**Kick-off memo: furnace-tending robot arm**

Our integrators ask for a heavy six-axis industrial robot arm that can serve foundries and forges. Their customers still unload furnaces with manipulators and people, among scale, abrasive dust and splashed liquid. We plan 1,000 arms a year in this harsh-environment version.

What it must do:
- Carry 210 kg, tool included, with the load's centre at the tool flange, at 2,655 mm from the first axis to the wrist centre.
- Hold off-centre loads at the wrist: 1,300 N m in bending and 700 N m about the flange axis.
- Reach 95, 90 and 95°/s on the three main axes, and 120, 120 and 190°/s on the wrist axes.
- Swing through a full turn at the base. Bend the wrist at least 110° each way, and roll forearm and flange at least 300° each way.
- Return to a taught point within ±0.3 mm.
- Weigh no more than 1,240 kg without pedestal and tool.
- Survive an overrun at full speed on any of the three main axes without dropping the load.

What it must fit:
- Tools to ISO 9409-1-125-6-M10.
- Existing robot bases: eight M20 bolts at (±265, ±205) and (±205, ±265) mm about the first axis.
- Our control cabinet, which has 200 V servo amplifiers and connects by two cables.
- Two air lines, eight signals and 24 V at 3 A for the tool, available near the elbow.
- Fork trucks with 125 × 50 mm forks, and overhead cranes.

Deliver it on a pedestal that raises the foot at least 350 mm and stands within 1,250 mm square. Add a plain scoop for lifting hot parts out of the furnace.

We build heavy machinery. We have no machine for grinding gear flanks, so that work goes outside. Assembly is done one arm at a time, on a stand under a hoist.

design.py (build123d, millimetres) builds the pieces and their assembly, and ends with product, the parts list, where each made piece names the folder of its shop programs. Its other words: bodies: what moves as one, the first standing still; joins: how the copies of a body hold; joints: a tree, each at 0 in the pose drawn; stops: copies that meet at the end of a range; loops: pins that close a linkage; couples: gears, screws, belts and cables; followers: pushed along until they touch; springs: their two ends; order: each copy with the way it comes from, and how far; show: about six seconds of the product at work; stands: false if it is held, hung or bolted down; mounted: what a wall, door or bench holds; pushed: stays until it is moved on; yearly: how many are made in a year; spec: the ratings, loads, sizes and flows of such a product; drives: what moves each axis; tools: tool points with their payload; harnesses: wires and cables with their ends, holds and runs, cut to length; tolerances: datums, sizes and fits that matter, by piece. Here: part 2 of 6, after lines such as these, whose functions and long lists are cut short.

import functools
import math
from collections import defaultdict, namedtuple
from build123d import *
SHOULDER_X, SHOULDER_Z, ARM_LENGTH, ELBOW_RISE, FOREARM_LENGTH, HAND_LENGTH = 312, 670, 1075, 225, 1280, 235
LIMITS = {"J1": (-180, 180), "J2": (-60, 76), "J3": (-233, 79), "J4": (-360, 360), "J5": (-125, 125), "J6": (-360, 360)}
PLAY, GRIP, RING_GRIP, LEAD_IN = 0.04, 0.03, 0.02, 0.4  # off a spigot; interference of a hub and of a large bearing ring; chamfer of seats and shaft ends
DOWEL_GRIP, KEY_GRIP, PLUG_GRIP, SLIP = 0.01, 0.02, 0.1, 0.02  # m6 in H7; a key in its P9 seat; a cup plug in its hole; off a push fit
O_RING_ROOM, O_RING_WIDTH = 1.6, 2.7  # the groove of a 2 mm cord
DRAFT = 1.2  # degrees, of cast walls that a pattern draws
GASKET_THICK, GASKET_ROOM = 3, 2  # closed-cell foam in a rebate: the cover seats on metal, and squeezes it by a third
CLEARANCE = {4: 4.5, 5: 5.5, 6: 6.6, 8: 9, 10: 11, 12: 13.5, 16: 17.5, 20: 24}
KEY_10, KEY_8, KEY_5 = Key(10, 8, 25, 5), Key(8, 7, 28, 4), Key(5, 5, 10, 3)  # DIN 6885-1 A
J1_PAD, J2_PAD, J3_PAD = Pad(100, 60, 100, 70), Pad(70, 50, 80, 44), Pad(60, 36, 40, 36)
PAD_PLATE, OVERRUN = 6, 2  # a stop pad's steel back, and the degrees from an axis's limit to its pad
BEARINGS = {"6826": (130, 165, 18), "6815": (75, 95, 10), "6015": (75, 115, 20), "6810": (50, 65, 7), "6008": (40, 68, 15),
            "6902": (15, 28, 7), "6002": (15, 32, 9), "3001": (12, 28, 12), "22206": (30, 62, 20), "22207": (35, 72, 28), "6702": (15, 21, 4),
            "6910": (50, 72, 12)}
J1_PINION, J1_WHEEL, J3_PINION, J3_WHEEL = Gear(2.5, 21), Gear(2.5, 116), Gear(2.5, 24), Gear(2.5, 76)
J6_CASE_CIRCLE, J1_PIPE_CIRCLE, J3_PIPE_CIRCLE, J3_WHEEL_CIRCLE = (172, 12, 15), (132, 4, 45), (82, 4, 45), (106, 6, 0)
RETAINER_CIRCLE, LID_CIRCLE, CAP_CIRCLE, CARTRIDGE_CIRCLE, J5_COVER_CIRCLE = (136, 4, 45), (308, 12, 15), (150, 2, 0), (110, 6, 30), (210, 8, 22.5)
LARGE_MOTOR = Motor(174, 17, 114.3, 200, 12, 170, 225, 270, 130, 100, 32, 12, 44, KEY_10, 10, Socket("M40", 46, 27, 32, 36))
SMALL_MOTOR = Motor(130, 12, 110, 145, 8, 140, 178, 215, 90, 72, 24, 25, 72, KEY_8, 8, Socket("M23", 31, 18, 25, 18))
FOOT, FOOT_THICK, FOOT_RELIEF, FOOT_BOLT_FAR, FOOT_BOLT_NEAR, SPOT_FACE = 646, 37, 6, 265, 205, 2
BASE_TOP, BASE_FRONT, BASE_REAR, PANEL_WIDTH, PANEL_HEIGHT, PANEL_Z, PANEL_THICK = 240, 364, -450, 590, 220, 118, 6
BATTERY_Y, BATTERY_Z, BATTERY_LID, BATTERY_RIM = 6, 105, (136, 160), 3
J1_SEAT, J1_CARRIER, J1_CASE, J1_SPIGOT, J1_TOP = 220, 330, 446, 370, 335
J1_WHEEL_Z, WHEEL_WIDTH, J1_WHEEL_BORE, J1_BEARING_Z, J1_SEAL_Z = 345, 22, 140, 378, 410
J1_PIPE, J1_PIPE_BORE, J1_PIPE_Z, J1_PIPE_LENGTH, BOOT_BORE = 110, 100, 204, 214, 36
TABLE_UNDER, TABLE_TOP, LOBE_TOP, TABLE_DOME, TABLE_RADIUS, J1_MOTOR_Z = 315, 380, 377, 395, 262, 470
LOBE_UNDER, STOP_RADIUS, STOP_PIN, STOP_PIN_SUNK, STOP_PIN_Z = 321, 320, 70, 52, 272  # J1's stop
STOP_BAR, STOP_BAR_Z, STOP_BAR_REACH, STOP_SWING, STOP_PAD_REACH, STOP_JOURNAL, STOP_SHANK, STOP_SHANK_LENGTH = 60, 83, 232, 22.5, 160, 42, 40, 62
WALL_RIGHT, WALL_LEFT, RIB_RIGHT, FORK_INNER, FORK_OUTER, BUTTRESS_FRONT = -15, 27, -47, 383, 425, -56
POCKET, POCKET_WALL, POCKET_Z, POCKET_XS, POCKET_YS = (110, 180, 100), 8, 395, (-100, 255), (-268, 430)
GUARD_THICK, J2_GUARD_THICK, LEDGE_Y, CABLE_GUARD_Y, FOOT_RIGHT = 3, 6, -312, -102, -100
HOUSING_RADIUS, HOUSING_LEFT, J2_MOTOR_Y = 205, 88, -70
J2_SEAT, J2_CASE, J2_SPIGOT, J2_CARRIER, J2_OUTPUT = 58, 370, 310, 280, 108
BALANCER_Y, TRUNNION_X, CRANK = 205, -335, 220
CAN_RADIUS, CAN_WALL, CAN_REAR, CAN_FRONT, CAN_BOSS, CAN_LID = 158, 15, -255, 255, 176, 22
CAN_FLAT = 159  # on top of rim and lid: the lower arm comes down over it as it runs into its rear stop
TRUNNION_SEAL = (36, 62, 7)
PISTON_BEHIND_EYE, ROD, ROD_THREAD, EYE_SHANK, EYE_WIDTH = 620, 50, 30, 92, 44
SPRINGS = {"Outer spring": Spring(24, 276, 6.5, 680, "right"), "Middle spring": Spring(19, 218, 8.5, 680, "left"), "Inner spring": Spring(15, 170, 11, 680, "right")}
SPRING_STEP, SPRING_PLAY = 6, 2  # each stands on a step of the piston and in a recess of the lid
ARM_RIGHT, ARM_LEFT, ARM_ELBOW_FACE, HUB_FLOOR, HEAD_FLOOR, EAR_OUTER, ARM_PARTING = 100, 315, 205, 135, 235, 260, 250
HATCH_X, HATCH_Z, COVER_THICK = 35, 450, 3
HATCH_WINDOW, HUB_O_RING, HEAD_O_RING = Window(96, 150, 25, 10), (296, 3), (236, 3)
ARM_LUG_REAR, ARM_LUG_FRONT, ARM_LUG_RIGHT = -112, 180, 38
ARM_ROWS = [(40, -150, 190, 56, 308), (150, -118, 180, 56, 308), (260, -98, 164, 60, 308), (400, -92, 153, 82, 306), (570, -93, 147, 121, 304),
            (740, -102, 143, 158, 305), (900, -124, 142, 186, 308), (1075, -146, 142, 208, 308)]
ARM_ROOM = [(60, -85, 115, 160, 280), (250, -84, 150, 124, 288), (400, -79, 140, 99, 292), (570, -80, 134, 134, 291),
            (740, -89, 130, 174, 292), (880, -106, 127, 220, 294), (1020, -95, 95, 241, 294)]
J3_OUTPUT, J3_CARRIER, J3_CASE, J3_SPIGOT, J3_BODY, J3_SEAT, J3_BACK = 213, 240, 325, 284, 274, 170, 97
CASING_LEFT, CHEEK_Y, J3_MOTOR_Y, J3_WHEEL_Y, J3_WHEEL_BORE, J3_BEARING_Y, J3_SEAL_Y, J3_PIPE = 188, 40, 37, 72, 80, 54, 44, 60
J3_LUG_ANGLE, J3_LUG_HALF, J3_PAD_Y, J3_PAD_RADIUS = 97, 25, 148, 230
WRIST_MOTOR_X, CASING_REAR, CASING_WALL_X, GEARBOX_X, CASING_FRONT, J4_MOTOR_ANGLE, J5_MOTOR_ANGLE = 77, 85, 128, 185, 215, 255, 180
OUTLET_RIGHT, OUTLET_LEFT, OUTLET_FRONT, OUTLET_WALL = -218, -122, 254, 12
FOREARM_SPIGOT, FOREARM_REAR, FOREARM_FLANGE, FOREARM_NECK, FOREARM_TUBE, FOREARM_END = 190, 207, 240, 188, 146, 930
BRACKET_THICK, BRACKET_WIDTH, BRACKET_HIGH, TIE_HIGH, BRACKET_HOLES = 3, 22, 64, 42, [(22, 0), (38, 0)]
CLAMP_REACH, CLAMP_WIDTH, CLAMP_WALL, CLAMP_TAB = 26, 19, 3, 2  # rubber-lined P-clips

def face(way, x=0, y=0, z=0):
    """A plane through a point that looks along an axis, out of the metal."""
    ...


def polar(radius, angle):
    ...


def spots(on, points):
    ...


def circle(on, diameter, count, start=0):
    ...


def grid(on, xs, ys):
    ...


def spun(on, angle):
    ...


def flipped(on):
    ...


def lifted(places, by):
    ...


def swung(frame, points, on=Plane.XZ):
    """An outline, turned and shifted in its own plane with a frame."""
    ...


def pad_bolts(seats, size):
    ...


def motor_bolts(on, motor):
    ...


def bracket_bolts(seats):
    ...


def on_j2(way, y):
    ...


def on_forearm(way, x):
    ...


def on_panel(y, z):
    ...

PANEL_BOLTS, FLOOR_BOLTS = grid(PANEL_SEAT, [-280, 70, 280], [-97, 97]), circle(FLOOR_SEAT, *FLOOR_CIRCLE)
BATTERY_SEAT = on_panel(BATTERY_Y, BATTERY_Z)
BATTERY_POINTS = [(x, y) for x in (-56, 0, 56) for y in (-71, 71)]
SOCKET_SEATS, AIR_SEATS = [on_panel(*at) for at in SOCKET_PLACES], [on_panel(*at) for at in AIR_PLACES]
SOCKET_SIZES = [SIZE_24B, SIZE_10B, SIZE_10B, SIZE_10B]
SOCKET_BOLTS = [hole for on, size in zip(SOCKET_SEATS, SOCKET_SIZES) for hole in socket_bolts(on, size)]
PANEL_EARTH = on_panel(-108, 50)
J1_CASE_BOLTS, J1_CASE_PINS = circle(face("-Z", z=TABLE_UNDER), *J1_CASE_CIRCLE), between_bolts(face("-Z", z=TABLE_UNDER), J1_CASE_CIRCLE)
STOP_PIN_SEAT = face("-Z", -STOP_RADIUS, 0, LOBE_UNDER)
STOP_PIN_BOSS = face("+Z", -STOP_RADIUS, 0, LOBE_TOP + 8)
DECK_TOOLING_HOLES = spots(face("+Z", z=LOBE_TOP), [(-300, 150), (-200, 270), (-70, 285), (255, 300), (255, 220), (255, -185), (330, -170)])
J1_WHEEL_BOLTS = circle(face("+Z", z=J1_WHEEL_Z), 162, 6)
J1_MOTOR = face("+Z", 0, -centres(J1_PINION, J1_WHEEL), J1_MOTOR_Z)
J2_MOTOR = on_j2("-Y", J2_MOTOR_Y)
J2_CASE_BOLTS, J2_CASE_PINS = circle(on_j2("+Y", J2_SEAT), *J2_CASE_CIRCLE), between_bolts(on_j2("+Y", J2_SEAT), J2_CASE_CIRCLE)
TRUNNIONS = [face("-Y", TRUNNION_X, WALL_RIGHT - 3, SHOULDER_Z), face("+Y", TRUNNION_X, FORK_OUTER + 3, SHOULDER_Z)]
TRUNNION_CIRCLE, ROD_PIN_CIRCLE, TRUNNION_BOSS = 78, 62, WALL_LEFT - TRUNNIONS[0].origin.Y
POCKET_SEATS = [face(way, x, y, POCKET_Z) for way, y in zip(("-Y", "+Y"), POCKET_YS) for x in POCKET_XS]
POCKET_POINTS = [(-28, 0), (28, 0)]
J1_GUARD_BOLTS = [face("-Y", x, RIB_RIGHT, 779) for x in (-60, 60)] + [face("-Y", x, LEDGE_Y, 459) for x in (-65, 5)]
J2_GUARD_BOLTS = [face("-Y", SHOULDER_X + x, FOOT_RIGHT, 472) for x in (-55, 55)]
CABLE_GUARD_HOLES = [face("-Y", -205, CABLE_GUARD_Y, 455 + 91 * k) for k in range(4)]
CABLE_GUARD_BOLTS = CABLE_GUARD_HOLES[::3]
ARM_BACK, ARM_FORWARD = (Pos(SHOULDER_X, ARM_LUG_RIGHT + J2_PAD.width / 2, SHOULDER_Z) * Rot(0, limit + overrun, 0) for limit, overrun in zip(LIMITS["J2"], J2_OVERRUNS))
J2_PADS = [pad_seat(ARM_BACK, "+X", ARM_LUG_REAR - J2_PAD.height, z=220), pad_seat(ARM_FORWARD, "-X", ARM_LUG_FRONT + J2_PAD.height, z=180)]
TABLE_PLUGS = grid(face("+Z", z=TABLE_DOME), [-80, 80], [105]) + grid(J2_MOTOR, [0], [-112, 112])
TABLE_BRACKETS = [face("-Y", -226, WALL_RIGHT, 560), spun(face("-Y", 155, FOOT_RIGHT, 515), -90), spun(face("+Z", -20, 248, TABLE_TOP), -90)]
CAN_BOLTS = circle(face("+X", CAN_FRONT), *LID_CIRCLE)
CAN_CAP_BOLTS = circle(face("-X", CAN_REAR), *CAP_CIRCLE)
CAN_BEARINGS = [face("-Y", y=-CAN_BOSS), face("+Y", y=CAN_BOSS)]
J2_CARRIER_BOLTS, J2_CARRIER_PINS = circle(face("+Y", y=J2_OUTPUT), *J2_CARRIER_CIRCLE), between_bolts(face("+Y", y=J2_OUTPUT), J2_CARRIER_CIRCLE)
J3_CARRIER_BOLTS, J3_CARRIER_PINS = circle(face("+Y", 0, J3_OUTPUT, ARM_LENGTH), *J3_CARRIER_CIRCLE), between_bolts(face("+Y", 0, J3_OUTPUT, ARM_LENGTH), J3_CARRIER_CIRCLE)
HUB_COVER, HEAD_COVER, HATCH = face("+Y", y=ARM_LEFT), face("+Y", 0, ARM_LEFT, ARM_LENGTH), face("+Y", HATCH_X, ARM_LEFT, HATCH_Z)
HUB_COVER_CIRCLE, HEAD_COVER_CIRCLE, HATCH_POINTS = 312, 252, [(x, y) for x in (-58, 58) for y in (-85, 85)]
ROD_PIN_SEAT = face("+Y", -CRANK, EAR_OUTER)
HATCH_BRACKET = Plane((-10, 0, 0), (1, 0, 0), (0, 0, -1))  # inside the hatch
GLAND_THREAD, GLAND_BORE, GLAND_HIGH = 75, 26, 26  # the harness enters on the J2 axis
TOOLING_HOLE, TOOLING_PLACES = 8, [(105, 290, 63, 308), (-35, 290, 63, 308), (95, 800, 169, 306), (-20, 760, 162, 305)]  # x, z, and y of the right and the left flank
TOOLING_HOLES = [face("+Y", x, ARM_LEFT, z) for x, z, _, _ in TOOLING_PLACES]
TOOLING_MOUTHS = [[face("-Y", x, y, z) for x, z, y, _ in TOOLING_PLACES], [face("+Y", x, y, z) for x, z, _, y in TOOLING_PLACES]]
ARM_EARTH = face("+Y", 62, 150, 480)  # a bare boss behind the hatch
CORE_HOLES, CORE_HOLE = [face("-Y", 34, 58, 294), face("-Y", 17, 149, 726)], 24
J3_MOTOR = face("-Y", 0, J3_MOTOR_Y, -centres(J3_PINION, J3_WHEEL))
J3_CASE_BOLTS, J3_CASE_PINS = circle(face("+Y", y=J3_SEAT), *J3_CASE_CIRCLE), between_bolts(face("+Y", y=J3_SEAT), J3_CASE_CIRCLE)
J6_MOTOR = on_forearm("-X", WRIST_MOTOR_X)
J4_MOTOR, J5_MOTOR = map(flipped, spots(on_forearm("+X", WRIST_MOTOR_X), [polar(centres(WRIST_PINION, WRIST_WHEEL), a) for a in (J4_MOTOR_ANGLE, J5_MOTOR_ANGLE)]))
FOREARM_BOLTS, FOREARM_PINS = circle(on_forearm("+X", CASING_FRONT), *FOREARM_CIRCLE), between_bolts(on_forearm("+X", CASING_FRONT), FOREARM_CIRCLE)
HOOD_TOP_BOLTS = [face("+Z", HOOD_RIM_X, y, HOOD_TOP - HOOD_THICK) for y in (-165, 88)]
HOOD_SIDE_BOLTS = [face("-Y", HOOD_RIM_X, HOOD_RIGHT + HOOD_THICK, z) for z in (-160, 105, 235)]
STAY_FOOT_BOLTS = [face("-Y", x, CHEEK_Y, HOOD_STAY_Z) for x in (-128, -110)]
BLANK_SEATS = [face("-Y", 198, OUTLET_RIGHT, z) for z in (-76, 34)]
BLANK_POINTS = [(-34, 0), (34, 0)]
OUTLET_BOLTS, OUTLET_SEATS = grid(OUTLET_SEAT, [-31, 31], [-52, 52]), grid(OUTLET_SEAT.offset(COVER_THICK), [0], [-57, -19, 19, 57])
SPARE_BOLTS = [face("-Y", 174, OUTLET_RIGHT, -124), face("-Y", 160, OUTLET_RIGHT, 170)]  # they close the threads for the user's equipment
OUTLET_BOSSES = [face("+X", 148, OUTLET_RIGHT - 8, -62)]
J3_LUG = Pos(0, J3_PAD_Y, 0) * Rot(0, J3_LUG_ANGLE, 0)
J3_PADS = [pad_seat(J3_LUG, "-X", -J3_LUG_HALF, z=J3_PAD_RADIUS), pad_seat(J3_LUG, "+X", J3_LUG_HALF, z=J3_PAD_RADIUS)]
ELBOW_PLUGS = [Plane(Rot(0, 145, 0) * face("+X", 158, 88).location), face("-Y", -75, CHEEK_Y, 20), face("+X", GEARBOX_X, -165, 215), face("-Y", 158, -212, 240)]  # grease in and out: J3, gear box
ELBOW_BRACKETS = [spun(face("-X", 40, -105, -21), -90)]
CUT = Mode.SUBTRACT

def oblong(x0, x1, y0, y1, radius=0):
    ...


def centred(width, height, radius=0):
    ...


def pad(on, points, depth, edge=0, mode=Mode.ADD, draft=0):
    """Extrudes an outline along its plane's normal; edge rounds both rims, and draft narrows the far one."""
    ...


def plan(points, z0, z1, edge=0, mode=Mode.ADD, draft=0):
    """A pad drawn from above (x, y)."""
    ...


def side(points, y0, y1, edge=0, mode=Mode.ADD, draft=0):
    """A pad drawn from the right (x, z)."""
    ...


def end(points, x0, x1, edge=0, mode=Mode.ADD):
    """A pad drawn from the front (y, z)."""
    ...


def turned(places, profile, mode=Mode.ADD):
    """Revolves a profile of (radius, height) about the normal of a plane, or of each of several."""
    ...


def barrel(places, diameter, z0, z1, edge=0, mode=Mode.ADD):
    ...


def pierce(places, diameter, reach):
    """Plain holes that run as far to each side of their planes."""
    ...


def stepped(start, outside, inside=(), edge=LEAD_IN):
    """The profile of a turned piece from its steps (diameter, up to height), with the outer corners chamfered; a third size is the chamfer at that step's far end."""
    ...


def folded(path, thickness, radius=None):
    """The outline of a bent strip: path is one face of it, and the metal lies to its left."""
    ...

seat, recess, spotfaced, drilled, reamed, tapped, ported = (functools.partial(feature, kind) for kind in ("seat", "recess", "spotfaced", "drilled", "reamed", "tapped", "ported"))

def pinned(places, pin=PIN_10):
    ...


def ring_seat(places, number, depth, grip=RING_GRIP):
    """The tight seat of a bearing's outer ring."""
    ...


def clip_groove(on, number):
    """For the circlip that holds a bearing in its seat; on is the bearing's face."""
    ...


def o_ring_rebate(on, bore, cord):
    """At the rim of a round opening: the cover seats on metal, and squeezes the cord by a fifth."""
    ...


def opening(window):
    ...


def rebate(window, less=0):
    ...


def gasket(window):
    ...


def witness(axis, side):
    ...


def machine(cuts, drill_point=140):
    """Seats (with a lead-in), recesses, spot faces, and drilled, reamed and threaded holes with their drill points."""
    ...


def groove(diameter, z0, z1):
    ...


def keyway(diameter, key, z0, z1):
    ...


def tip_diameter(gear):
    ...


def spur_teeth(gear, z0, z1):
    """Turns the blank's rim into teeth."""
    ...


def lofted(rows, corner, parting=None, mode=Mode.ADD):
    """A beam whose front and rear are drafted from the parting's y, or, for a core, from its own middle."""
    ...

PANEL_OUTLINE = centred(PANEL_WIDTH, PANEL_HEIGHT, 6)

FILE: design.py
PANEL_CUTS = [
    tapped(spots(BATTERY_SEAT, BATTERY_POINTS) + SOCKET_BOLTS, 4, PANEL_THICK + 2),
    tapped(PANEL_EARTH, 6, PANEL_THICK + 2),
]


def make_connector_panel():
    with BuildPart() as part:
        pad(on_panel(0, PANEL_Z), PANEL_OUTLINE, -PANEL_THICK)
        pad(BATTERY_SEAT, centred(92, 92, 6), -PANEL_THICK, mode=CUT)
        for on, size in zip(SOCKET_SEATS, SOCKET_SIZES):
            pad(on, centred(36, size - 7, 3), -PANEL_THICK, mode=CUT)
        pierce(AIR_SEATS, 16.5, 10)
        pierce(PANEL_BOLTS, 7, 10)
        machine(PANEL_CUTS)
    return part.part


def make_battery_lid():
    with BuildPart() as part:
        plan(centred(*BATTERY_LID, 6), 0, COVER_THICK)
        pierce(spots(Plane.XY, BATTERY_POINTS), 5, COVER_THICK)
    return part.part


# ================================================================ J1 stop
# The turntable's pin swings the bar over onto the far pad, so that the axis turns a little more than once round.
# An overrun at rated load, speed and reach (3.7 kJ) squeezes the pad by 39 mm: 240 kN on the pad, 175 kN on the pin, 65 kN on the pivot (315 MPa).
STOP_BAR_CUTS = [reamed(face("+X", STOP_BAR / 2), STOP_JOURNAL, STOP_BAR + 1)]
STOP_PIVOT_PROFILE = stepped(-STOP_SHANK_LENGTH, [(STOP_SHANK + 0.06, 0), (STOP_JOURNAL - 0.1, STOP_BAR + 1), (56, STOP_BAR + 9)])
STOP_PIN_PROFILE = stepped(-STOP_PIN_SUNK, [(STOP_PIN + 0.08, LOBE_UNDER - STOP_PIN_Z)], edge=1)


def make_j1_stop_bar():
    with BuildPart() as part:
        plan(centred(STOP_BAR, STOP_BAR), -STOP_BAR / 2, STOP_BAR_REACH)
        machine(STOP_BAR_CUTS)
    return part.part


def make_j1_stop_pivot():
    with BuildPart() as part:
        turned(Plane.XY, STOP_PIVOT_PROFILE)
    return part.part


def make_j1_stop_pin():
    with BuildPart() as part:
        turned(Plane.XY, STOP_PIN_PROFILE)
    return part.part


# ================================================================ J1 drive
J1_PIPE_PROFILE = stepped(0, [(150 - PLAY, 6), (J1_PIPE, J1_PIPE_LENGTH)], [(J1_PIPE_BORE, J1_PIPE_LENGTH)], edge=1)
J1_PIPE_GROOVE = (J1_PIPE + 0.4 - 2 * O_RING_ROOM, 80, 80 + O_RING_WIDTH)
J1_PIPE_CUTS = [drilled(circle(face("-Z"), *J1_PIPE_CIRCLE), CLEARANCE[6], 8)]


def make_j1_cable_pipe():
    with BuildPart() as part:
        turned(Plane.XY, J1_PIPE_PROFILE)
        groove(*J1_PIPE_GROOVE)
        machine(J1_PIPE_CUTS)
    return part.part


J1_WHEEL_PROFILE = stepped(0, [(tip_diameter(J1_WHEEL), WHEEL_WIDTH)], [(J1_WHEEL_BORE, WHEEL_WIDTH)])
J1_WHEEL_CUTS = [drilled(lifted(J1_WHEEL_BOLTS, WHEEL_WIDTH - J1_WHEEL_Z), CLEARANCE[8], WHEEL_WIDTH + 1)]


def make_j1_centre_gear():
    with BuildPart() as part:
        turned(Plane.XY, J1_WHEEL_PROFILE)
        machine(J1_WHEEL_CUTS)
        spur_teeth(J1_WHEEL, 0, WHEEL_WIDTH)
    return part.part


# Pinions stand on the motor's collar, with z away from the motor.
J1_PINION_END = J1_MOTOR_Z - LARGE_MOTOR.collar - J1_WHEEL_Z + 2
J1_PINION_TEETH, PINION_SOCKET, DRAW_BOLT_SEAT = J1_PINION_END - WHEEL_WIDTH - 4, 38, 58
J1_PINION_PROFILE = stepped(0, [(52, 50), (44, J1_PINION_TEETH), (tip_diameter(J1_PINION), J1_PINION_END)],
                            [(LARGE_MOTOR.shaft, PINION_SOCKET), (11, DRAW_BOLT_SEAT), (20, J1_PINION_END)])
J1_PINION_PROFILE[2:5] = [(26, 44), (22, 54)]  # the hub tapers to the neck
J1_PINION_PROFILE[-7:-3] = [(5.5, DRAW_BOLT_SEAT), (5.5, PINION_SOCKET)]  # the bolt's hole is only drilled
J1_PINION_CUTS = [drilled(face("+X", 26, 0, PINION_SOCKET - 6), 11, 11)]  # the keyway's tool runs out here


def make_j1_pinion():
    with BuildPart() as part:
        turned(Plane.XY, J1_PINION_PROFILE)
        keyway(LARGE_MOTOR.shaft, KEY_10, 0, PINION_SOCKET - 6)
        machine(J1_PINION_CUTS)
        spur_teeth(J1_PINION, J1_PINION_TEETH, J1_PINION_END)
    return part.part


# ================================================================ turntable
def motor_seat(on, motor, pilot_depth, thread_depth):
    return [seat(on, motor.pilot, pilot_depth), tapped(motor_bolts(on, motor), motor.bolt, thread_depth)]


DECK_POCKETS = [oblong(222, 288, 185, 385, 15), oblong(-356, -262, 76, 170, 15), [(196, -206, 12), (314, -206, 15), (390, -118, 12), (250, -118, 15)]]  # from below
TURNTABLE_CUTS = [
    seat(face("-Z", z=TABLE_UNDER), J1_SPIGOT, J1_TOP + 2 - TABLE_UNDER),
    seat(face("-Z", z=J1_BEARING_Z), *BEARINGS["6826"][1:]),
    recess(face("-Z", z=J1_SEAL_Z - 14), 156, 1.5),  # clears the bearing's inner ring
    seat(face("-Z", z=J1_SEAL_Z - 12.5), 130, 12.5),
    tapped(J1_CASE_BOLTS, 16, 30),
    seat(STOP_PIN_SEAT, STOP_PIN, STOP_PIN_SUNK),
    drilled(STOP_PIN_BOSS, 8, 16),  # to drive the pin out
    *motor_seat(J1_MOTOR, LARGE_MOTOR, 8, 24),
    recess(on_j2("+Y", HOUSING_LEFT), J2_CASE + 2, HOUSING_LEFT - J2_SEAT),
    seat(on_j2("+Y", J2_SEAT), J2_SPIGOT, 22),
    tapped(J2_CASE_BOLTS, 12, 24),
    recess(J2_MOTOR.offset(3), 256, 3),
    *motor_seat(J2_MOTOR, LARGE_MOTOR, 8, 21),
    pinned(J1_CASE_PINS + J2_CASE_PINS),
    seat(TRUNNIONS, 50, TRUNNION_BOSS + 1),
    tapped([hole for on in TRUNNIONS for hole in circle(on, TRUNNION_CIRCLE, 4, 45)], 6, 14),
    tapped([hole for on in POCKET_SEATS for hole in spots(on, POCKET_POINTS)], 16, 26),
    tapped(J1_GUARD_BOLTS + J2_GUARD_BOLTS + CABLE_GUARD_BOLTS, 8, 16),
    ported(TABLE_PLUGS, 10, 34),
    tapped(bracket_bolts(TABLE_BRACKETS) + pad_bolts(J2_PADS, J2_PAD), 6, 13),
    tapped([face("-X", x, 216, z) for x, z in ((-385, 338), (-380, 388), (-380, 412))], 8, 14),  # for the user's cable clamps
    witness("J2", 0),
    drilled(DECK_TOOLING_HOLES, 8, 58),
]


def balancer_buttress():
    """The left post's cranked side wall, which takes the springs' pull forward into the deck."""
    with BuildPart() as part:
        end([(320, 360), (322, 426, 50), (FORK_INNER + 8, 528, 60), (FORK_INNER + 8, 720), (FORK_OUTER - 2, 720), (FORK_OUTER - 2, 521, 100), (352, 416, 60), (352, 360)], TRUNNION_X - 20, 0)
        side([(TRUNNION_X - 20, 360), (TRUNNION_X - 20, 712), (TRUNNION_X + 38, 712, 20), (BUTTRESS_FRONT - 3, 445, 40), (BUTTRESS_FRONT, 360)], 300, FORK_OUTER, mode=Mode.INTERSECT)
    return part.part


@functools.cache
def turntable_casting():
    length, _, height = POCKET
    with BuildPart() as part:
        # deck, with the dome over the centre gear and the lobes under balancer and shoulder
        turned(Plane.XY, [(0, TABLE_UNDER), (228, TABLE_UNDER), (230, TABLE_UNDER + 4), (TABLE_RADIUS, TABLE_UNDER + 4, 6), (TABLE_RADIUS - 2, TABLE_TOP, 8),
                          (184, TABLE_TOP, 5), (172, TABLE_DOME, 8), (108, TABLE_DOME, 6), (100, 416, 5), (0, 416)])
        plan([(-385, 368, 30), (-385, 175, 60), (-380, -60, 50), (-225, -70, 10), (0, 0, 10), (60, 215, 10), (-40, 300, 40), (-40, 368, 10)], LOBE_UNDER, LOBE_TOP, edge=7, draft=DRAFT)
        plan([(130, -200, 10), (200, -230, 20), (325, -230, 20), (425, -110, 50), (425, 95, 50), (308, 190, 40), (308, 410, 10), (202, 410, 10), (202, 235, 40), (120, 200, 10)],
             LOBE_UNDER, LOBE_TOP, edge=7, draft=DRAFT)
        for x in POCKET_XS:  # pads of the fork pockets
            for y0, y1 in ((POCKET_YS[0], -205), (POCKET_YS[1], 362)):
                side(oblong(x - length / 2 - 2, x + length / 2 + 2, TABLE_UNDER + 22, POCKET_Z + height / 2 - 8, 10), *sorted((y0, y0 - math.copysign(36, y0))))
                side(oblong(x - 48, x + 48, TABLE_UNDER + 32, LOBE_TOP - 3, 6), *sorted((y0, y1)))
        # pad of the J1 motor, and the ledge of its guard
        plan(oblong(-94, 94, -265, -79, 18), J1_MOTOR_Z - 38, J1_MOTOR_Z)
        turned(J1_MOTOR, [(0, -100), (56, -100), (56, -52, 10), (72, -36), (0, -36)])
        plan(oblong(-90, 36, LEDGE_Y, -240, 10), J1_MOTOR_Z - 22, J1_MOTOR_Z - 1)
        # shoulder housing on its foot
        side([(105, 360), (400, 360), (425, 520), (SHOULDER_X, 600), (135, 600)], FOOT_RIGHT, HOUSING_LEFT - 6, edge=14)
        turned(on_j2("+Y", 0), [(0, -112), (152, -112, 8), (160, -66, 12), (HOUSING_RADIUS - 3, -58, 25), (HOUSING_RADIUS, HOUSING_LEFT, 3), (0, HOUSING_LEFT)])
        # wall and fork that carry the balancer
        side([(-245, 360, 12), (-290, 520, 90), (-385, 640, 40), (-378, 710, 40), (-318, 790, 40), (190, 790, 12), (190, 360, 12)], WALL_RIGHT, WALL_LEFT, edge=9)
        side(oblong(-300, 200, 760, 798, 14), RIB_RIGHT, WALL_LEFT - 3, edge=9)
        barrel(CABLE_GUARD_BOLTS, 24, CABLE_GUARD_Y - WALL_RIGHT - 3, 0)
        end([(195, 360, 10), (205, 425, 20), (300, 470, 60), (FORK_INNER + 2, 560, 60), (FORK_INNER + 2, SHOULDER_Z, 10), (FORK_OUTER, SHOULDER_Z, 10),
             (FORK_OUTER, 520, 100), (354, 415, 60), (354, 360, 10)], TRUNNION_X - 45, TRUNNION_X + 9, edge=8)
        add(balancer_buttress())
        turned(STOP_PIN_BOSS, [(0, -12), (52, -12), (44, 0, 4), (0, 0)])
        barrel(TRUNNIONS, 124, -TRUNNION_BOSS, 0, edge=3)
        side([(-135, 417, 25), (80, 417, 25), (80, 735, 60), (-135, 735, 30)], WALL_RIGHT - 1, WALL_LEFT + 1, mode=CUT)  # window for the harness
        rear, front = ARM_LUG_REAR - J2_PAD.height, ARM_LUG_FRONT + J2_PAD.height  # lugs under the pads of J2's stops
        side([*swung(ARM_BACK, [(rear, 80), (rear, 260, 4), (rear - 32, 260, 14)]), (58, 385), (140, 385)], WALL_LEFT - 2, HOUSING_LEFT - 2)
        side([(405, 495), *swung(ARM_FORWARD, [(front - 30, 108), (front, 138), (front, 220, 4), (front + 44, 220, 14)]), (445, LOBE_UNDER + 2, 20), (385, LOBE_UNDER + 2)], WALL_LEFT - 2, HOUSING_LEFT - 2)
        # cored rooms
        turned(Plane.XY, [(0, TABLE_UNDER), (156, TABLE_UNDER), (154, J1_BEARING_Z, 5), (58, J1_BEARING_Z), (58, 430), (0, 430)], CUT)
        barrel(J1_MOTOR, 68, J1_TOP - J1_MOTOR_Z, 0, mode=CUT)
        side([(-225, 405, 20), (-258, 520, 40), (-258, 738, 20), (-158, 738, 20), (-158, 405, 20)], WALL_RIGHT + 24, WALL_LEFT + 12, edge=6, mode=CUT)
        turned(on_j2("+Y", 0), [(0, -113), (138, -113), (135, J2_MOTOR_Y - 3, 4), (38, J2_MOTOR_Y - 3), (38, -39), (120, -39), (124, -42), (152, -42, 6), (176, -32, 12), (176, 18, 8), (152, 22), (152, HOUSING_LEFT), (0, HOUSING_LEFT)], CUT)
        side([(136, 398, 10), (172, 398, 10), (182, 366, 10), (268, 366, 10), (272, 300, 10), (382, 300, 10), (380, 400, 10), (396, 502, 10), (312, 480, 150), (215, 505, 150), (160, 565, 10)],
             FOOT_RIGHT + 26, HOUSING_LEFT - 30, edge=8, mode=CUT)
        for pocket in DECK_POCKETS:
            plan(pocket, TABLE_UNDER - 10, TABLE_TOP - 22, edge=6, mode=CUT, draft=2 * DRAFT)
    return part.part


def make_turntable():
    with BuildPart() as part:
        add(turntable_casting())
        machine(TURNTABLE_CUTS)
    return part.part


FORK_POCKET_CUTS = [drilled(spots(face("-Z"), POCKET_POINTS), CLEARANCE[16], POCKET_WALL + 1), drilled(spots(face("+Z", z=POCKET[1]), POCKET_POINTS), 25, POCKET_WALL + 1)]


def make_fork_pocket():
    length, width, height = POCKET
    with BuildPart() as part:
        end(oblong(-height / 2, height / 2, 0, width, 2 * POCKET_WALL), -length / 2, length / 2)
        end(oblong(POCKET_WALL - height / 2, height / 2 - POCKET_WALL, POCKET_WALL, width - POCKET_WALL, POCKET_WALL), -length, length, mode=CUT)
        machine(FORK_POCKET_CUTS)
    return part.part


def make_j1_motor_guard():
    top, outer, rear = 752, LEDGE_Y - GUARD_THICK, -96
    with BuildPart() as part:
        end(folded([(RIB_RIGHT - GUARD_THICK, 794), (RIB_RIGHT - GUARD_THICK, top), (outer + 35, top), (outer, top - 25), (outer, 447)], GUARD_THICK), rear + 2 * GUARD_THICK, 95)
        side(folded([(-70, top), (rear, top), (rear, 648)], GUARD_THICK), outer + 40, -68)  # skirt
        end(oblong(J1_MOTOR.origin.Y - 22, J1_MOTOR.origin.Y + 22, 620, 734, 12), rear - 1, rear + 5, mode=CUT)  # for the encoder's plug
        side([(30, 440), (100, 440), (100, 705), (30, 680, 10)], outer - 1, outer + 4, mode=CUT)
        pierce(J1_GUARD_BOLTS, 10, 5)
    return part.part


def make_j2_motor_guard():
    outer, low, top, half, bend, foot = -358, 503, 808, 72, 8, FOOT_RIGHT - J2_GUARD_THICK
    wide = half + bend + J2_GUARD_THICK
    with BuildPart() as part:
        end(folded([(outer, top), (outer, low), (foot, low), (foot, 453)], J2_GUARD_THICK, bend), SHOULDER_X - half, SHOULDER_X + half)
        wings = [(SHOULDER_X - wide, outer + 35), (SHOULDER_X - wide, outer), (SHOULDER_X + wide, outer), (SHOULDER_X + wide, outer + 35)]
        plan(folded(wings, J2_GUARD_THICK, bend), low + 28, top)
        pierce(J2_GUARD_BOLTS, CLEARANCE[8], 8)
        pierce(spots(on_j2("-Y", outer), [(-50, 100), (50, 25)]), 10, 8)
    return part.part


def make_cable_guard():
    rear, knee, top, lean, y = -296, 545, 745, 17, CABLE_GUARD_Y - GUARD_THICK
    flange = folded([(-6, 84), (-6, 0), (20, 0)], GUARD_THICK)
    with BuildPart() as part:
        side([(rear, 435), (-188, 435, 6), (-188, top, 6), (rear + (top - knee) * math.tan(math.radians(lean)), top), (rear, knee)], y, CABLE_GUARD_Y)
        pad(Plane((rear, y, 435)), flange, knee - 437)
        pad(Plane(Pos(rear, y, knee) * Rot(0, lean, 0)).offset(2), flange, 200)
        pierce(CABLE_GUARD_HOLES, CLEARANCE[8], 5)
        pierce([face("-Y", -250, y, 627), Plane(Pos(rear - 6, y + 45, knee) * Rot(0, lean, 0) * face("-X", z=28).location)], 9, 5)  # for the user's cable clamps
    return part.part


def make_cable_bracket():
    with BuildPart() as part:
        side(folded([(0, BRACKET_HIGH), (0, 0), (48, 0)], BRACKET_THICK), -BRACKET_WIDTH / 2, BRACKET_WIDTH / 2)
        pierce(spots(Plane.XY, BRACKET_HOLES), CLEARANCE[6], BRACKET_THICK)
        pierce(grid(face("+X"), [0], [TIE_HIGH - CLAMP_REACH, TIE_HIGH]), CLEARANCE[6], BRACKET_THICK)  # for a clamp across or along the tongue
        for on in grid(face("+X"), [0], [TIE_HIGH - 9, TIE_HIGH + 9]):  # slots for the cable tie
            pad(on, centred(10, 5, 1.5), BRACKET_THICK, mode=CUT)
    return part.part


# ================================================================ spring balancer
CAN_BORE = 2 * (CAN_RADIUS - CAN_WALL)
# The two self-aligning bearings stand between the can's shoulders and the pins', and so locate the can both ways.
CAN_SEAT = BEARINGS["22206"][2] + TRUNNION_SEAL[2]
BALANCER_CAN_CUTS = [
    seat(face("+X", CAN_FRONT), CAN_BORE + 4, 2 * SPRING_STEP + 2),
    tapped(CAN_BOLTS, 10, 21),
    ring_seat(CAN_BEARINGS, "22206", CAN_SEAT),
    recess(lifted(CAN_BEARINGS, -CAN_SEAT), 55, 1.5),  # clears the inner ring, and leads the grease to the rollers
    tapped(CAN_CAP_BOLTS, 8, CAN_WALL + 3),
]
CAN_SKIN = [(0, CAN_REAR), (100, CAN_REAR), (CAN_RADIUS, CAN_REAR + 3, 56), (CAN_RADIUS, CAN_FRONT - 55, 30), (165, CAN_FRONT - 35, 10), (165, CAN_FRONT), (0, CAN_FRONT)]
CAN_ROOM = [(0, CAN_REAR), (55, CAN_REAR), (55, CAN_REAR + CAN_WALL), (CAN_BORE / 2, CAN_REAR + CAN_WALL, 42), (CAN_BORE / 2, CAN_FRONT), (0, CAN_FRONT)]


def can_skin():
    flat = [(y, CAN_FLAT - abs(y) * math.tan(math.radians(DRAFT))) for y in (-60, 0, 60)]
    with BuildPart() as part:
        turned(spun(face("+X"), -90), CAN_SKIN)
        end([*flat, (60, 170), (-60, 170)], 0, CAN_FRONT, mode=CUT)
    return part.part


@functools.cache
def balancer_can_casting():
    with BuildPart() as part:
        add(can_skin())
        turned(CAN_BEARINGS, [(0, -35), (62, -35), (50, 0, 3), (0, 0)])
        turned(spun(face("+X"), -90), CAN_ROOM, CUT)
    return part.part


def make_balancer_can():
    with BuildPart() as part:
        add(balancer_can_casting())
        machine(BALANCER_CAN_CUTS)
    return part.part


BALANCER_CAP_PROFILE = stepped(0, [(186, 14)], edge=3)
BALANCER_CAP_CUTS = [recess(circle(face("+Z", z=14), *CAP_CIRCLE), 14, 10), drilled(circle(face("+Z", z=4), *CAP_CIRCLE), CLEARANCE[8], 5)]


def make_balancer_cap():
    with BuildPart() as part:
        turned(Plane.XY, BALANCER_CAP_PROFILE)
        machine(BALANCER_CAP_CUTS)
    return part.part


LID_BOSS, LID_TOP, BUSH, BUSH_END, WIPER, GREASE_Z = 58, 34, 60, 74, (ROD, 56, 5), 45
SPRING_SEATS = {name: (k - 1) * SPRING_STEP for k, name in enumerate(SPRINGS)}  # in the lid
LID_VENTS, LID_NIPPLE = circle(face("+Z", z=LID_TOP), 126, 4, 45), face("+Y", 0, 51, GREASE_Z)
SPRING_RECESSES = [recess(face("-Z", z=z - SPRING_STEP), SPRINGS[name].outer + SPRING_PLAY, SPRING_STEP) for name, z in SPRING_SEATS.items()]
BALANCER_LID_CUTS = [
    *SPRING_RECESSES,
    seat(face("-Z", z=SPRING_STEP), BUSH, LID_BOSS - SPRING_STEP - 3),
    drilled(circle(face("+Z", z=CAN_LID), *LID_CIRCLE), CLEARANCE[10], CAN_LID + 1),
    ported(LID_NIPPLE, 10, 24),
    ported(LID_VENTS, 10, 24),
]

@functools.cache
def balancer_lid_casting():
    spigot = (CAN_BORE + 4 - PLAY) / 2
    with BuildPart() as part:
        turned(Plane.XY, [(0, -2 * SPRING_STEP), (spigot, -2 * SPRING_STEP), (spigot, 0), (165, 0), (164, CAN_LID), (125, CAN_LID), (76, LID_TOP, 10), (51, LID_TOP, 3),
                          (48, LID_BOSS, 2), (34, LID_BOSS), (33, LID_BOSS - 4), (0, LID_BOSS - 4)])
        turned(Plane.XY, [(40, -15), (72, -15), (70, 13, 2), (42, 13, 4)], CUT)
        end([(CAN_FLAT, 0), (170, 0), (170, CAN_LID), (CAN_FLAT - 1, CAN_LID)], -60, 60, mode=CUT)
    return part.part


def make_balancer_lid():
    with BuildPart() as part:
        add(balancer_lid_casting())
        machine(BALANCER_LID_CUTS)
    return part.part


ROD_BUSH_PROFILE = stepped(-14, [(72, SPRING_STEP), (BUSH + 0.08, BUSH_END)], [(ROD + 0.16, BUSH_END - WIPER[2]), (WIPER[1], BUSH_END)])  # the press fit takes up half of this play
BUSH_GROOVE = (57, LID_BOSS + 0.2, LID_BOSS + 2.35)  # DIN 471, 60 mm
GREASE_GROOVE = (ROD + 3, GREASE_Z - 3, GREASE_Z + 3)
ROD_BUSH_CUTS = [drilled(face("+Y", 0, BUSH / 2 + 0.1, GREASE_Z), 4, 5)]


def make_rod_bush():
    with BuildPart() as part:
        turned(Plane.XY, ROD_BUSH_PROFILE)
        groove(*BUSH_GROOVE)
        barrel(Plane.XY, *GREASE_GROOVE, mode=CUT)
        machine(ROD_BUSH_CUTS)
    return part.part


# The outer spring bears on z = 0.
PISTON_THICK, PISTON_HUB = 14, len(SPRINGS) * SPRING_STEP
PISTON_STEPS = [(spring.outer - 2 * spring.wire - SPRING_PLAY, k * SPRING_STEP) for k, spring in enumerate(SPRINGS.values(), 1)]
PISTON_PROFILE = stepped(-PISTON_THICK, [(278, 0), *PISTON_STEPS], [(ROD_THREAD + 0.2, PISTON_HUB)], edge=1)


def make_balancer_piston():
    with BuildPart() as part:
        turned(Plane.XY, PISTON_PROFILE)
    return part.part


ROD_TAIL, ROD_SHOULDER = -PISTON_THICK - 30, PISTON_BEHIND_EYE - EYE_SHANK
ROD_PROFILE = stepped(ROD_TAIL, [(ROD_THREAD, PISTON_HUB), (ROD, ROD_SHOULDER), (ROD_THREAD, ROD_SHOULDER + 40)], edge=1.5)


def make_balancer_rod():
    with BuildPart() as part:
        turned(Plane.XY, ROD_PROFILE)
    return part.part


EYE_RADIUS, EYE_BEARING = 49, BEARINGS["22207"][2] / 2
ROD_EYE_OUTLINE = [(-EYE_SHANK, -26), (-53, -26, 12), (-28, -EYE_RADIUS, 30), (EYE_RADIUS, -EYE_RADIUS, EYE_RADIUS - 1), (EYE_RADIUS, EYE_RADIUS, EYE_RADIUS - 1),
                   (-28, EYE_RADIUS, 30), (-53, 26, 12), (-EYE_SHANK, 26)]
EYE_NIPPLE = Plane((*polar(55.5, 225), 0), (0, 0, 1), (*polar(1, 225), 0))  # it feeds the groove in the bearing's outer ring
ROD_EYE_CUTS = [ring_seat(face("+Z", z=EYE_WIDTH / 2), "22207", EYE_WIDTH / 2 + EYE_BEARING), recess(face("+Z", z=-EYE_BEARING), 65, EYE_WIDTH / 2 - EYE_BEARING + 1),
                clip_groove(face("+Z", z=EYE_BEARING), "22207"),
                recess(face("-X", -EYE_SHANK), ROD_THREAD + 1, 6), tapped(face("-X", 6 - EYE_SHANK), ROD_THREAD, 38), ported(EYE_NIPPLE, 10, 22)]


def make_rod_eye():
    with BuildPart() as part:
        plan(ROD_EYE_OUTLINE, -EYE_WIDTH / 2, EYE_WIDTH / 2)
        machine(ROD_EYE_CUTS)
    return part.part


TRUNNION_REACH, TRUNNION_FLOAT = BALANCER_Y - CAN_BOSS + CAN_SEAT - TRUNNIONS[0].origin.Y, 0.2  # to the bearing's far face; end play on each side
TRUNNION_PROFILE = stepped(-11, [(104, 0), (50 - PLAY, TRUNNION_BOSS), (TRUNNION_SEAL[0], TRUNNION_REACH - BEARINGS["22206"][2] - TRUNNION_FLOAT),
                                 (BEARINGS["22206"][0] - SLIP, TRUNNION_REACH)], edge=1)
TRUNNION_NIPPLE = face("-Z", z=-11)
TRUNNION_GREASE_WAY = [ported(TRUNNION_NIPPLE, 10, 8), drilled(TRUNNION_NIPPLE, 8, TRUNNION_REACH + 12)]
TRUNNION_CUTS = [recess(circle(face("-Z", z=-11), TRUNNION_CIRCLE, 4, 45), 11, 6), drilled(circle(face("-Z", z=-5), TRUNNION_CIRCLE, 4, 45), CLEARANCE[6], 6)]


def make_trunnion_pin():
    with BuildPart() as part:
        turned(Plane.XY, TRUNNION_PROFILE)
        machine(TRUNNION_CUTS + TRUNNION_GREASE_WAY)
    return part.part


ROD_PIN_PROFILE = stepped(-6, [(78, 0), (BEARINGS["22207"][0] - SLIP, 2 * (EAR_OUTER - BALANCER_Y))], edge=1)
ROD_PIN_CUTS = [drilled(circle(face("-Z", z=-6), ROD_PIN_CIRCLE, 4, 45), CLEARANCE[6], 7)]


def make_rod_pin():
    with BuildPart() as part:
        turned(Plane.XY, ROD_PIN_PROFILE)
        machine(ROD_PIN_CUTS)
    return part.part


# ================================================================ lower arm
LOWER_ARM_CUTS = [
    seat(face("-Y", y=ARM_RIGHT), J2_CARRIER, J2_OUTPUT - ARM_RIGHT),
    seat(face("-Y", 0, ARM_ELBOW_FACE, ARM_LENGTH), J3_CARRIER, J3_OUTPUT - ARM_ELBOW_FACE),
    recess(face("+Y", y=HUB_FLOOR), 254, SPOT_FACE),
    recess(face("+Y", 0, HEAD_FLOOR, ARM_LENGTH), 220, SPOT_FACE),
    drilled([flipped(hole) for hole in J2_CARRIER_BOLTS + J3_CARRIER_BOLTS], CLEARANCE[16], 26),
    pinned([flipped(on) for on in J2_CARRIER_PINS + J3_CARRIER_PINS]),
    reamed(CORE_HOLES, CORE_HOLE, 30),
    witness("J2", 1),
    witness("J3", 1),
    seat(ROD_PIN_SEAT, BEARINGS["22207"][0], 2 * (EAR_OUTER - BALANCER_Y) + 1),
    tapped(circle(ROD_PIN_SEAT, ROD_PIN_CIRCLE, 4, 45) + circle(HUB_COVER, HUB_COVER_CIRCLE, 6, 30) + circle(HEAD_COVER, HEAD_COVER_CIRCLE, 6) + spots(HATCH, HATCH_POINTS), 6, 12),
    o_ring_rebate(HUB_COVER, *HUB_O_RING),
    o_ring_rebate(HEAD_COVER, *HEAD_O_RING),
    spotfaced(ARM_EARTH.offset(SPOT_FACE), 28, SPOT_FACE),
    tapped(ARM_EARTH, 6, 14),
    drilled(TOOLING_HOLES + lifted(TOOLING_MOUTHS[0], 10), TOOLING_HOLE, 55),  # tooling holes, plugged afterwards
]


@functools.cache
def lower_arm_casting():
    shoulder, elbow = face("+Y"), face("+Y", z=ARM_LENGTH)
    with BuildPart() as part:
        lofted(ARM_ROWS, 34, ARM_PARTING)
        reach = J3_LUG_HALF + J3_PAD.height - 2
        folded_back, folded_in = (Pos(0, 0, ARM_LENGTH) * Rot(0, J3_LUG_ANGLE + limit + math.copysign(OVERRUN, limit), 0) for limit in LIMITS["J3"])
        low, high = J3_PAD_RADIUS - J3_PAD.length / 2 - 6, J3_PAD_RADIUS + J3_PAD.length / 2 + 8
        side(swung(folded_back, [(-reach, low, 6), (-reach, high, 8)]) + swung(folded_in, [(reach, high + 14, 8), (reach, low, 6)]), J3_PAD_Y - J3_PAD.width / 2 - 1, ARM_PARTING + 4, edge=4, draft=DRAFT)  # J3 stop
        end([(0, 0), (ARM_RIGHT + 4, 0), (ARM_RIGHT + 4, 170), (0, 172)], -250, 250, mode=CUT)
        side(oblong(-100, 150, 150, 248, 12), 50, 110, edge=6, draft=DRAFT)  # J2 stop: a pad with a rib, and a block at each end
        for x0, x1 in ((ARM_LUG_REAR - 1, -62), (-31, -7), (90, ARM_LUG_FRONT + 1)):
            side(oblong(x0, x1, 120, 260, 8), ARM_LUG_RIGHT, 125, edge=4, draft=DRAFT)
        for on, radius, y in ((shoulder, HOUSING_RADIUS + 13, ARM_RIGHT + 4), (elbow, 182, ARM_ELBOW_FACE + 4)):  # clears the two housings
            turned(on, [(0, y - 105), (radius + 2, y - 105), (radius, y), (0, y)], CUT)
        turned(shoulder, [(0, ARM_RIGHT), (165, ARM_RIGHT), (167, ARM_RIGHT + 3), (203, ARM_RIGHT + 3, 4), (201, 142, 14), (0, 146)])
        turned(face("+Y", 10), [(0, 120), (184, 120), (182, ARM_LEFT - 4, 16), (0, ARM_LEFT - 4)])
        barrel(shoulder, HUB_COVER_CIRCLE + 20, 280, ARM_LEFT)
        turned(elbow, [(0, ARM_ELBOW_FACE), (157.5, ARM_ELBOW_FACE, 3), (158.5, ARM_PARTING), (156, ARM_LEFT - 3, 18), (137, ARM_LEFT - 3), (136, ARM_LEFT), (0, ARM_LEFT)])
        pad(HATCH, centred(140, 196, 18), -20)
        for y0, y1 in ((2 * BALANCER_Y - EAR_OUTER, BALANCER_Y - 25), (BALANCER_Y + 25, EAR_OUTER - 3)):  # ears for the balancer's rod
            side([(-90, -115, 8), (-CRANK - 52, -45, 48), (-CRANK - 52, 40, 48), (-135, 150, 150), (-70, 330, 8)], y0, y1, edge=5)
        barrel(ROD_PIN_SEAT, 84, -10, 0)
        side(oblong(-CRANK, 54 - CRANK, -70, 70), BALANCER_Y - 25, BALANCER_Y + 25, mode=CUT)  # clears the rod's eye
        # cored rooms
        lofted(ARM_ROOM, 20, mode=CUT)
        side([(-72, 228, 12), (0, 240, 100), (70, 230, 100), (146, 190, 12), (136, 330, 12), (-72, 330, 12)], 86, 180, edge=8, mode=CUT)
        side([(-100, 60, 12), (165, 60, 12), (152, 215, 12), (-84, 215, 12)], 134, 284, edge=8, mode=CUT)
        turned(shoulder, [(0, 90), (50, 90), (50, HUB_FLOOR), (146, HUB_FLOOR, 10), (146, 320), (0, 320)], CUT)
        turned(elbow, [(0, 200), (55, 200), (55, HEAD_FLOOR), (138, HEAD_FLOOR, 10), (138, 296, 10), (115, 296), (115, 320), (0, 320)], CUT)
        pad(HATCH, opening(HATCH_WINDOW), -45, mode=CUT)
        turned(ARM_EARTH, [(0, -42), (16, -42), (11, SPOT_FACE), (0, SPOT_FACE)])
    return part.part


def make_lower_arm():
    with BuildPart() as part:
        add(lower_arm_casting())
        machine(LOWER_ARM_CUTS)
        pad(HATCH, rebate(HATCH_WINDOW), -GASKET_ROOM, mode=CUT)
    return part.part


def make_hatch_gasket():
    return gasket(HATCH_WINDOW)


def make_shoulder_cover():
    with BuildPart() as part:
        barrel(Plane.XY, HUB_COVER_CIRCLE + 20, 0, COVER_THICK)
        pierce(circle(Plane.XY, HUB_COVER_CIRCLE, 6, 30), 7, COVER_THICK)
        pierce(Plane.XY, GLAND_THREAD + 0.5, COVER_THICK)
    return part.part


def make_elbow_cover():
    with BuildPart() as part:
        barrel(Plane.XY, HEAD_COVER_CIRCLE + 20, 0, COVER_THICK)
        pierce(circle(Plane.XY, HEAD_COVER_CIRCLE, 6), 7, COVER_THICK)
    return part.part


def make_arm_hatch():
    with BuildPart() as part:
        plan(centred(138, 194, 17), 0, COVER_THICK)
        pierce(spots(Plane.XY, HATCH_POINTS), 7, COVER_THICK)
        pierce(bracket_bolts([HATCH_BRACKET]), CLEARANCE[6], COVER_THICK)
    return part.part


# ================================================================ J3 drive
J3_PIPE_PROFILE = stepped(-6, [(96, 0), (J3_PIPE, J3_OUTPUT - CHEEK_Y)], [(52, J3_OUTPUT - CHEEK_Y)], edge=1)
J3_PIPE_GROOVE = (J3_PIPE + 0.1 - 2 * O_RING_ROOM, 55, 55 + O_RING_WIDTH)
J3_PIPE_CUTS = [drilled(circle(face("-Z", z=-6), *J3_PIPE_CIRCLE), CLEARANCE[6], 7)]


def make_j3_cable_pipe():
    with BuildPart() as part:
        turned(Plane.XY, J3_PIPE_PROFILE)
        groove(*J3_PIPE_GROOVE)
        machine(J3_PIPE_CUTS)
    return part.part


J3_WHEEL_PROFILE = stepped(0, [(tip_diameter(J3_WHEEL), WHEEL_WIDTH)], [(J3_WHEEL_BORE, WHEEL_WIDTH)])
J3_WHEEL_CUTS = [drilled(circle(face("+Z", z=WHEEL_WIDTH), *J3_WHEEL_CIRCLE), CLEARANCE[6], WHEEL_WIDTH + 1)]


def make_j3_centre_gear():
    with BuildPart() as part:
        turned(Plane.XY, J3_WHEEL_PROFILE)
        machine(J3_WHEEL_CUTS)
        spur_teeth(J3_WHEEL, 0, WHEEL_WIDTH)
    return part.part


J3_PINION_TEETH = J3_WHEEL_Y - J3_MOTOR_Y - LARGE_MOTOR.collar - 2
J3_PINION_END, J3_WASHER_SEAT = J3_PINION_TEETH + WHEEL_WIDTH + 4, LARGE_MOTOR.reach - LARGE_MOTOR.collar + 1
J3_PINION_PROFILE = stepped(0, [(52, J3_PINION_TEETH), (tip_diameter(J3_PINION), J3_PINION_END)], [(LARGE_MOTOR.shaft, J3_WASHER_SEAT), (42, J3_PINION_END)])


def make_j3_pinion():
    with BuildPart() as part:
        turned(Plane.XY, J3_PINION_PROFILE)
        keyway(LARGE_MOTOR.shaft, KEY_10, 0, J3_PINION_END)
        spur_teeth(J3_PINION, J3_PINION_TEETH, J3_PINION_END)
    return part.part


# ================================================================ elbow casing and hood
ELBOW_CASING_CUTS = [
    recess(face("+Y", y=CASING_LEFT), J3_CASE + 2, CASING_LEFT - J3_SEAT),
    seat(face("+Y", y=J3_SEAT), J3_SPIGOT, 20),
    seat(face("+Y", y=J3_BEARING_Y + 10), *BEARINGS["6815"][1:]),
    recess(face("+Y", y=J3_BEARING_Y), 88, 1.5),  # clears the bearing's inner ring
    seat(face("+Y", y=J3_BEARING_Y - 1.5), 75, J3_BEARING_Y - 1.5 - J3_SEAL_Y),
    tapped(J3_CASE_BOLTS, 12, 33),
    *motor_seat(J3_MOTOR, LARGE_MOTOR, 8, 21),
    *(cut for on in (J4_MOTOR, J5_MOTOR, J6_MOTOR) for cut in motor_seat(on, SMALL_MOTOR, 23, 15)),
    recess(on_forearm("+X", CASING_FRONT), FOREARM_SPIGOT + 5.2, O_RING_ROOM),
    seat(on_forearm("+X", CASING_FRONT - O_RING_ROOM), FOREARM_SPIGOT, 38),
    tapped(FOREARM_BOLTS, 12, 31),
    pinned(J3_CASE_PINS + FOREARM_PINS),
    tapped(HOOD_TOP_BOLTS + HOOD_SIDE_BOLTS + STAY_FOOT_BOLTS + bracket_bolts(ELBOW_BRACKETS) + pad_bolts(J3_PADS, J3_PAD), 6, 12),
    tapped([hole for on in BLANK_SEATS for hole in spots(on, BLANK_POINTS)] + OUTLET_BOLTS, 4, 14),
    tapped([face("-Y", 203, OUTLET_RIGHT, 118), face("-X", -186, 95, -19)], 16, 24),  # for the user's equipment, and in the lifting lug
    tapped(SPARE_BOLTS[:1] + OUTLET_BOSSES, 6, OUTLET_WALL + 2),
    tapped(SPARE_BOLTS[1], 6, 10),  # blind, over the gear box's grease
    ported(ELBOW_PLUGS, 10, 32),
    witness("J3", 0),
]


def stop_lug(tip):
    half = [(66, 122), (66, 150), (J3_LUG_HALF, 188, 25), (J3_LUG_HALF, tip, 4)]
    with BuildPart() as part:
        side(swung(J3_LUG, half + [(-x, *rest) for x, *rest in half[::-1]]), 104, CASING_LEFT)
        turned(face("+Y"), [(0, 100), (tip + 8, 100), (tip + 8, J3_PAD_Y + J3_PAD.width / 2), (165, CASING_LEFT - 6), (0, CASING_LEFT - 6)], Mode.INTERSECT)  # clears the lower arm's flank
    return part.part
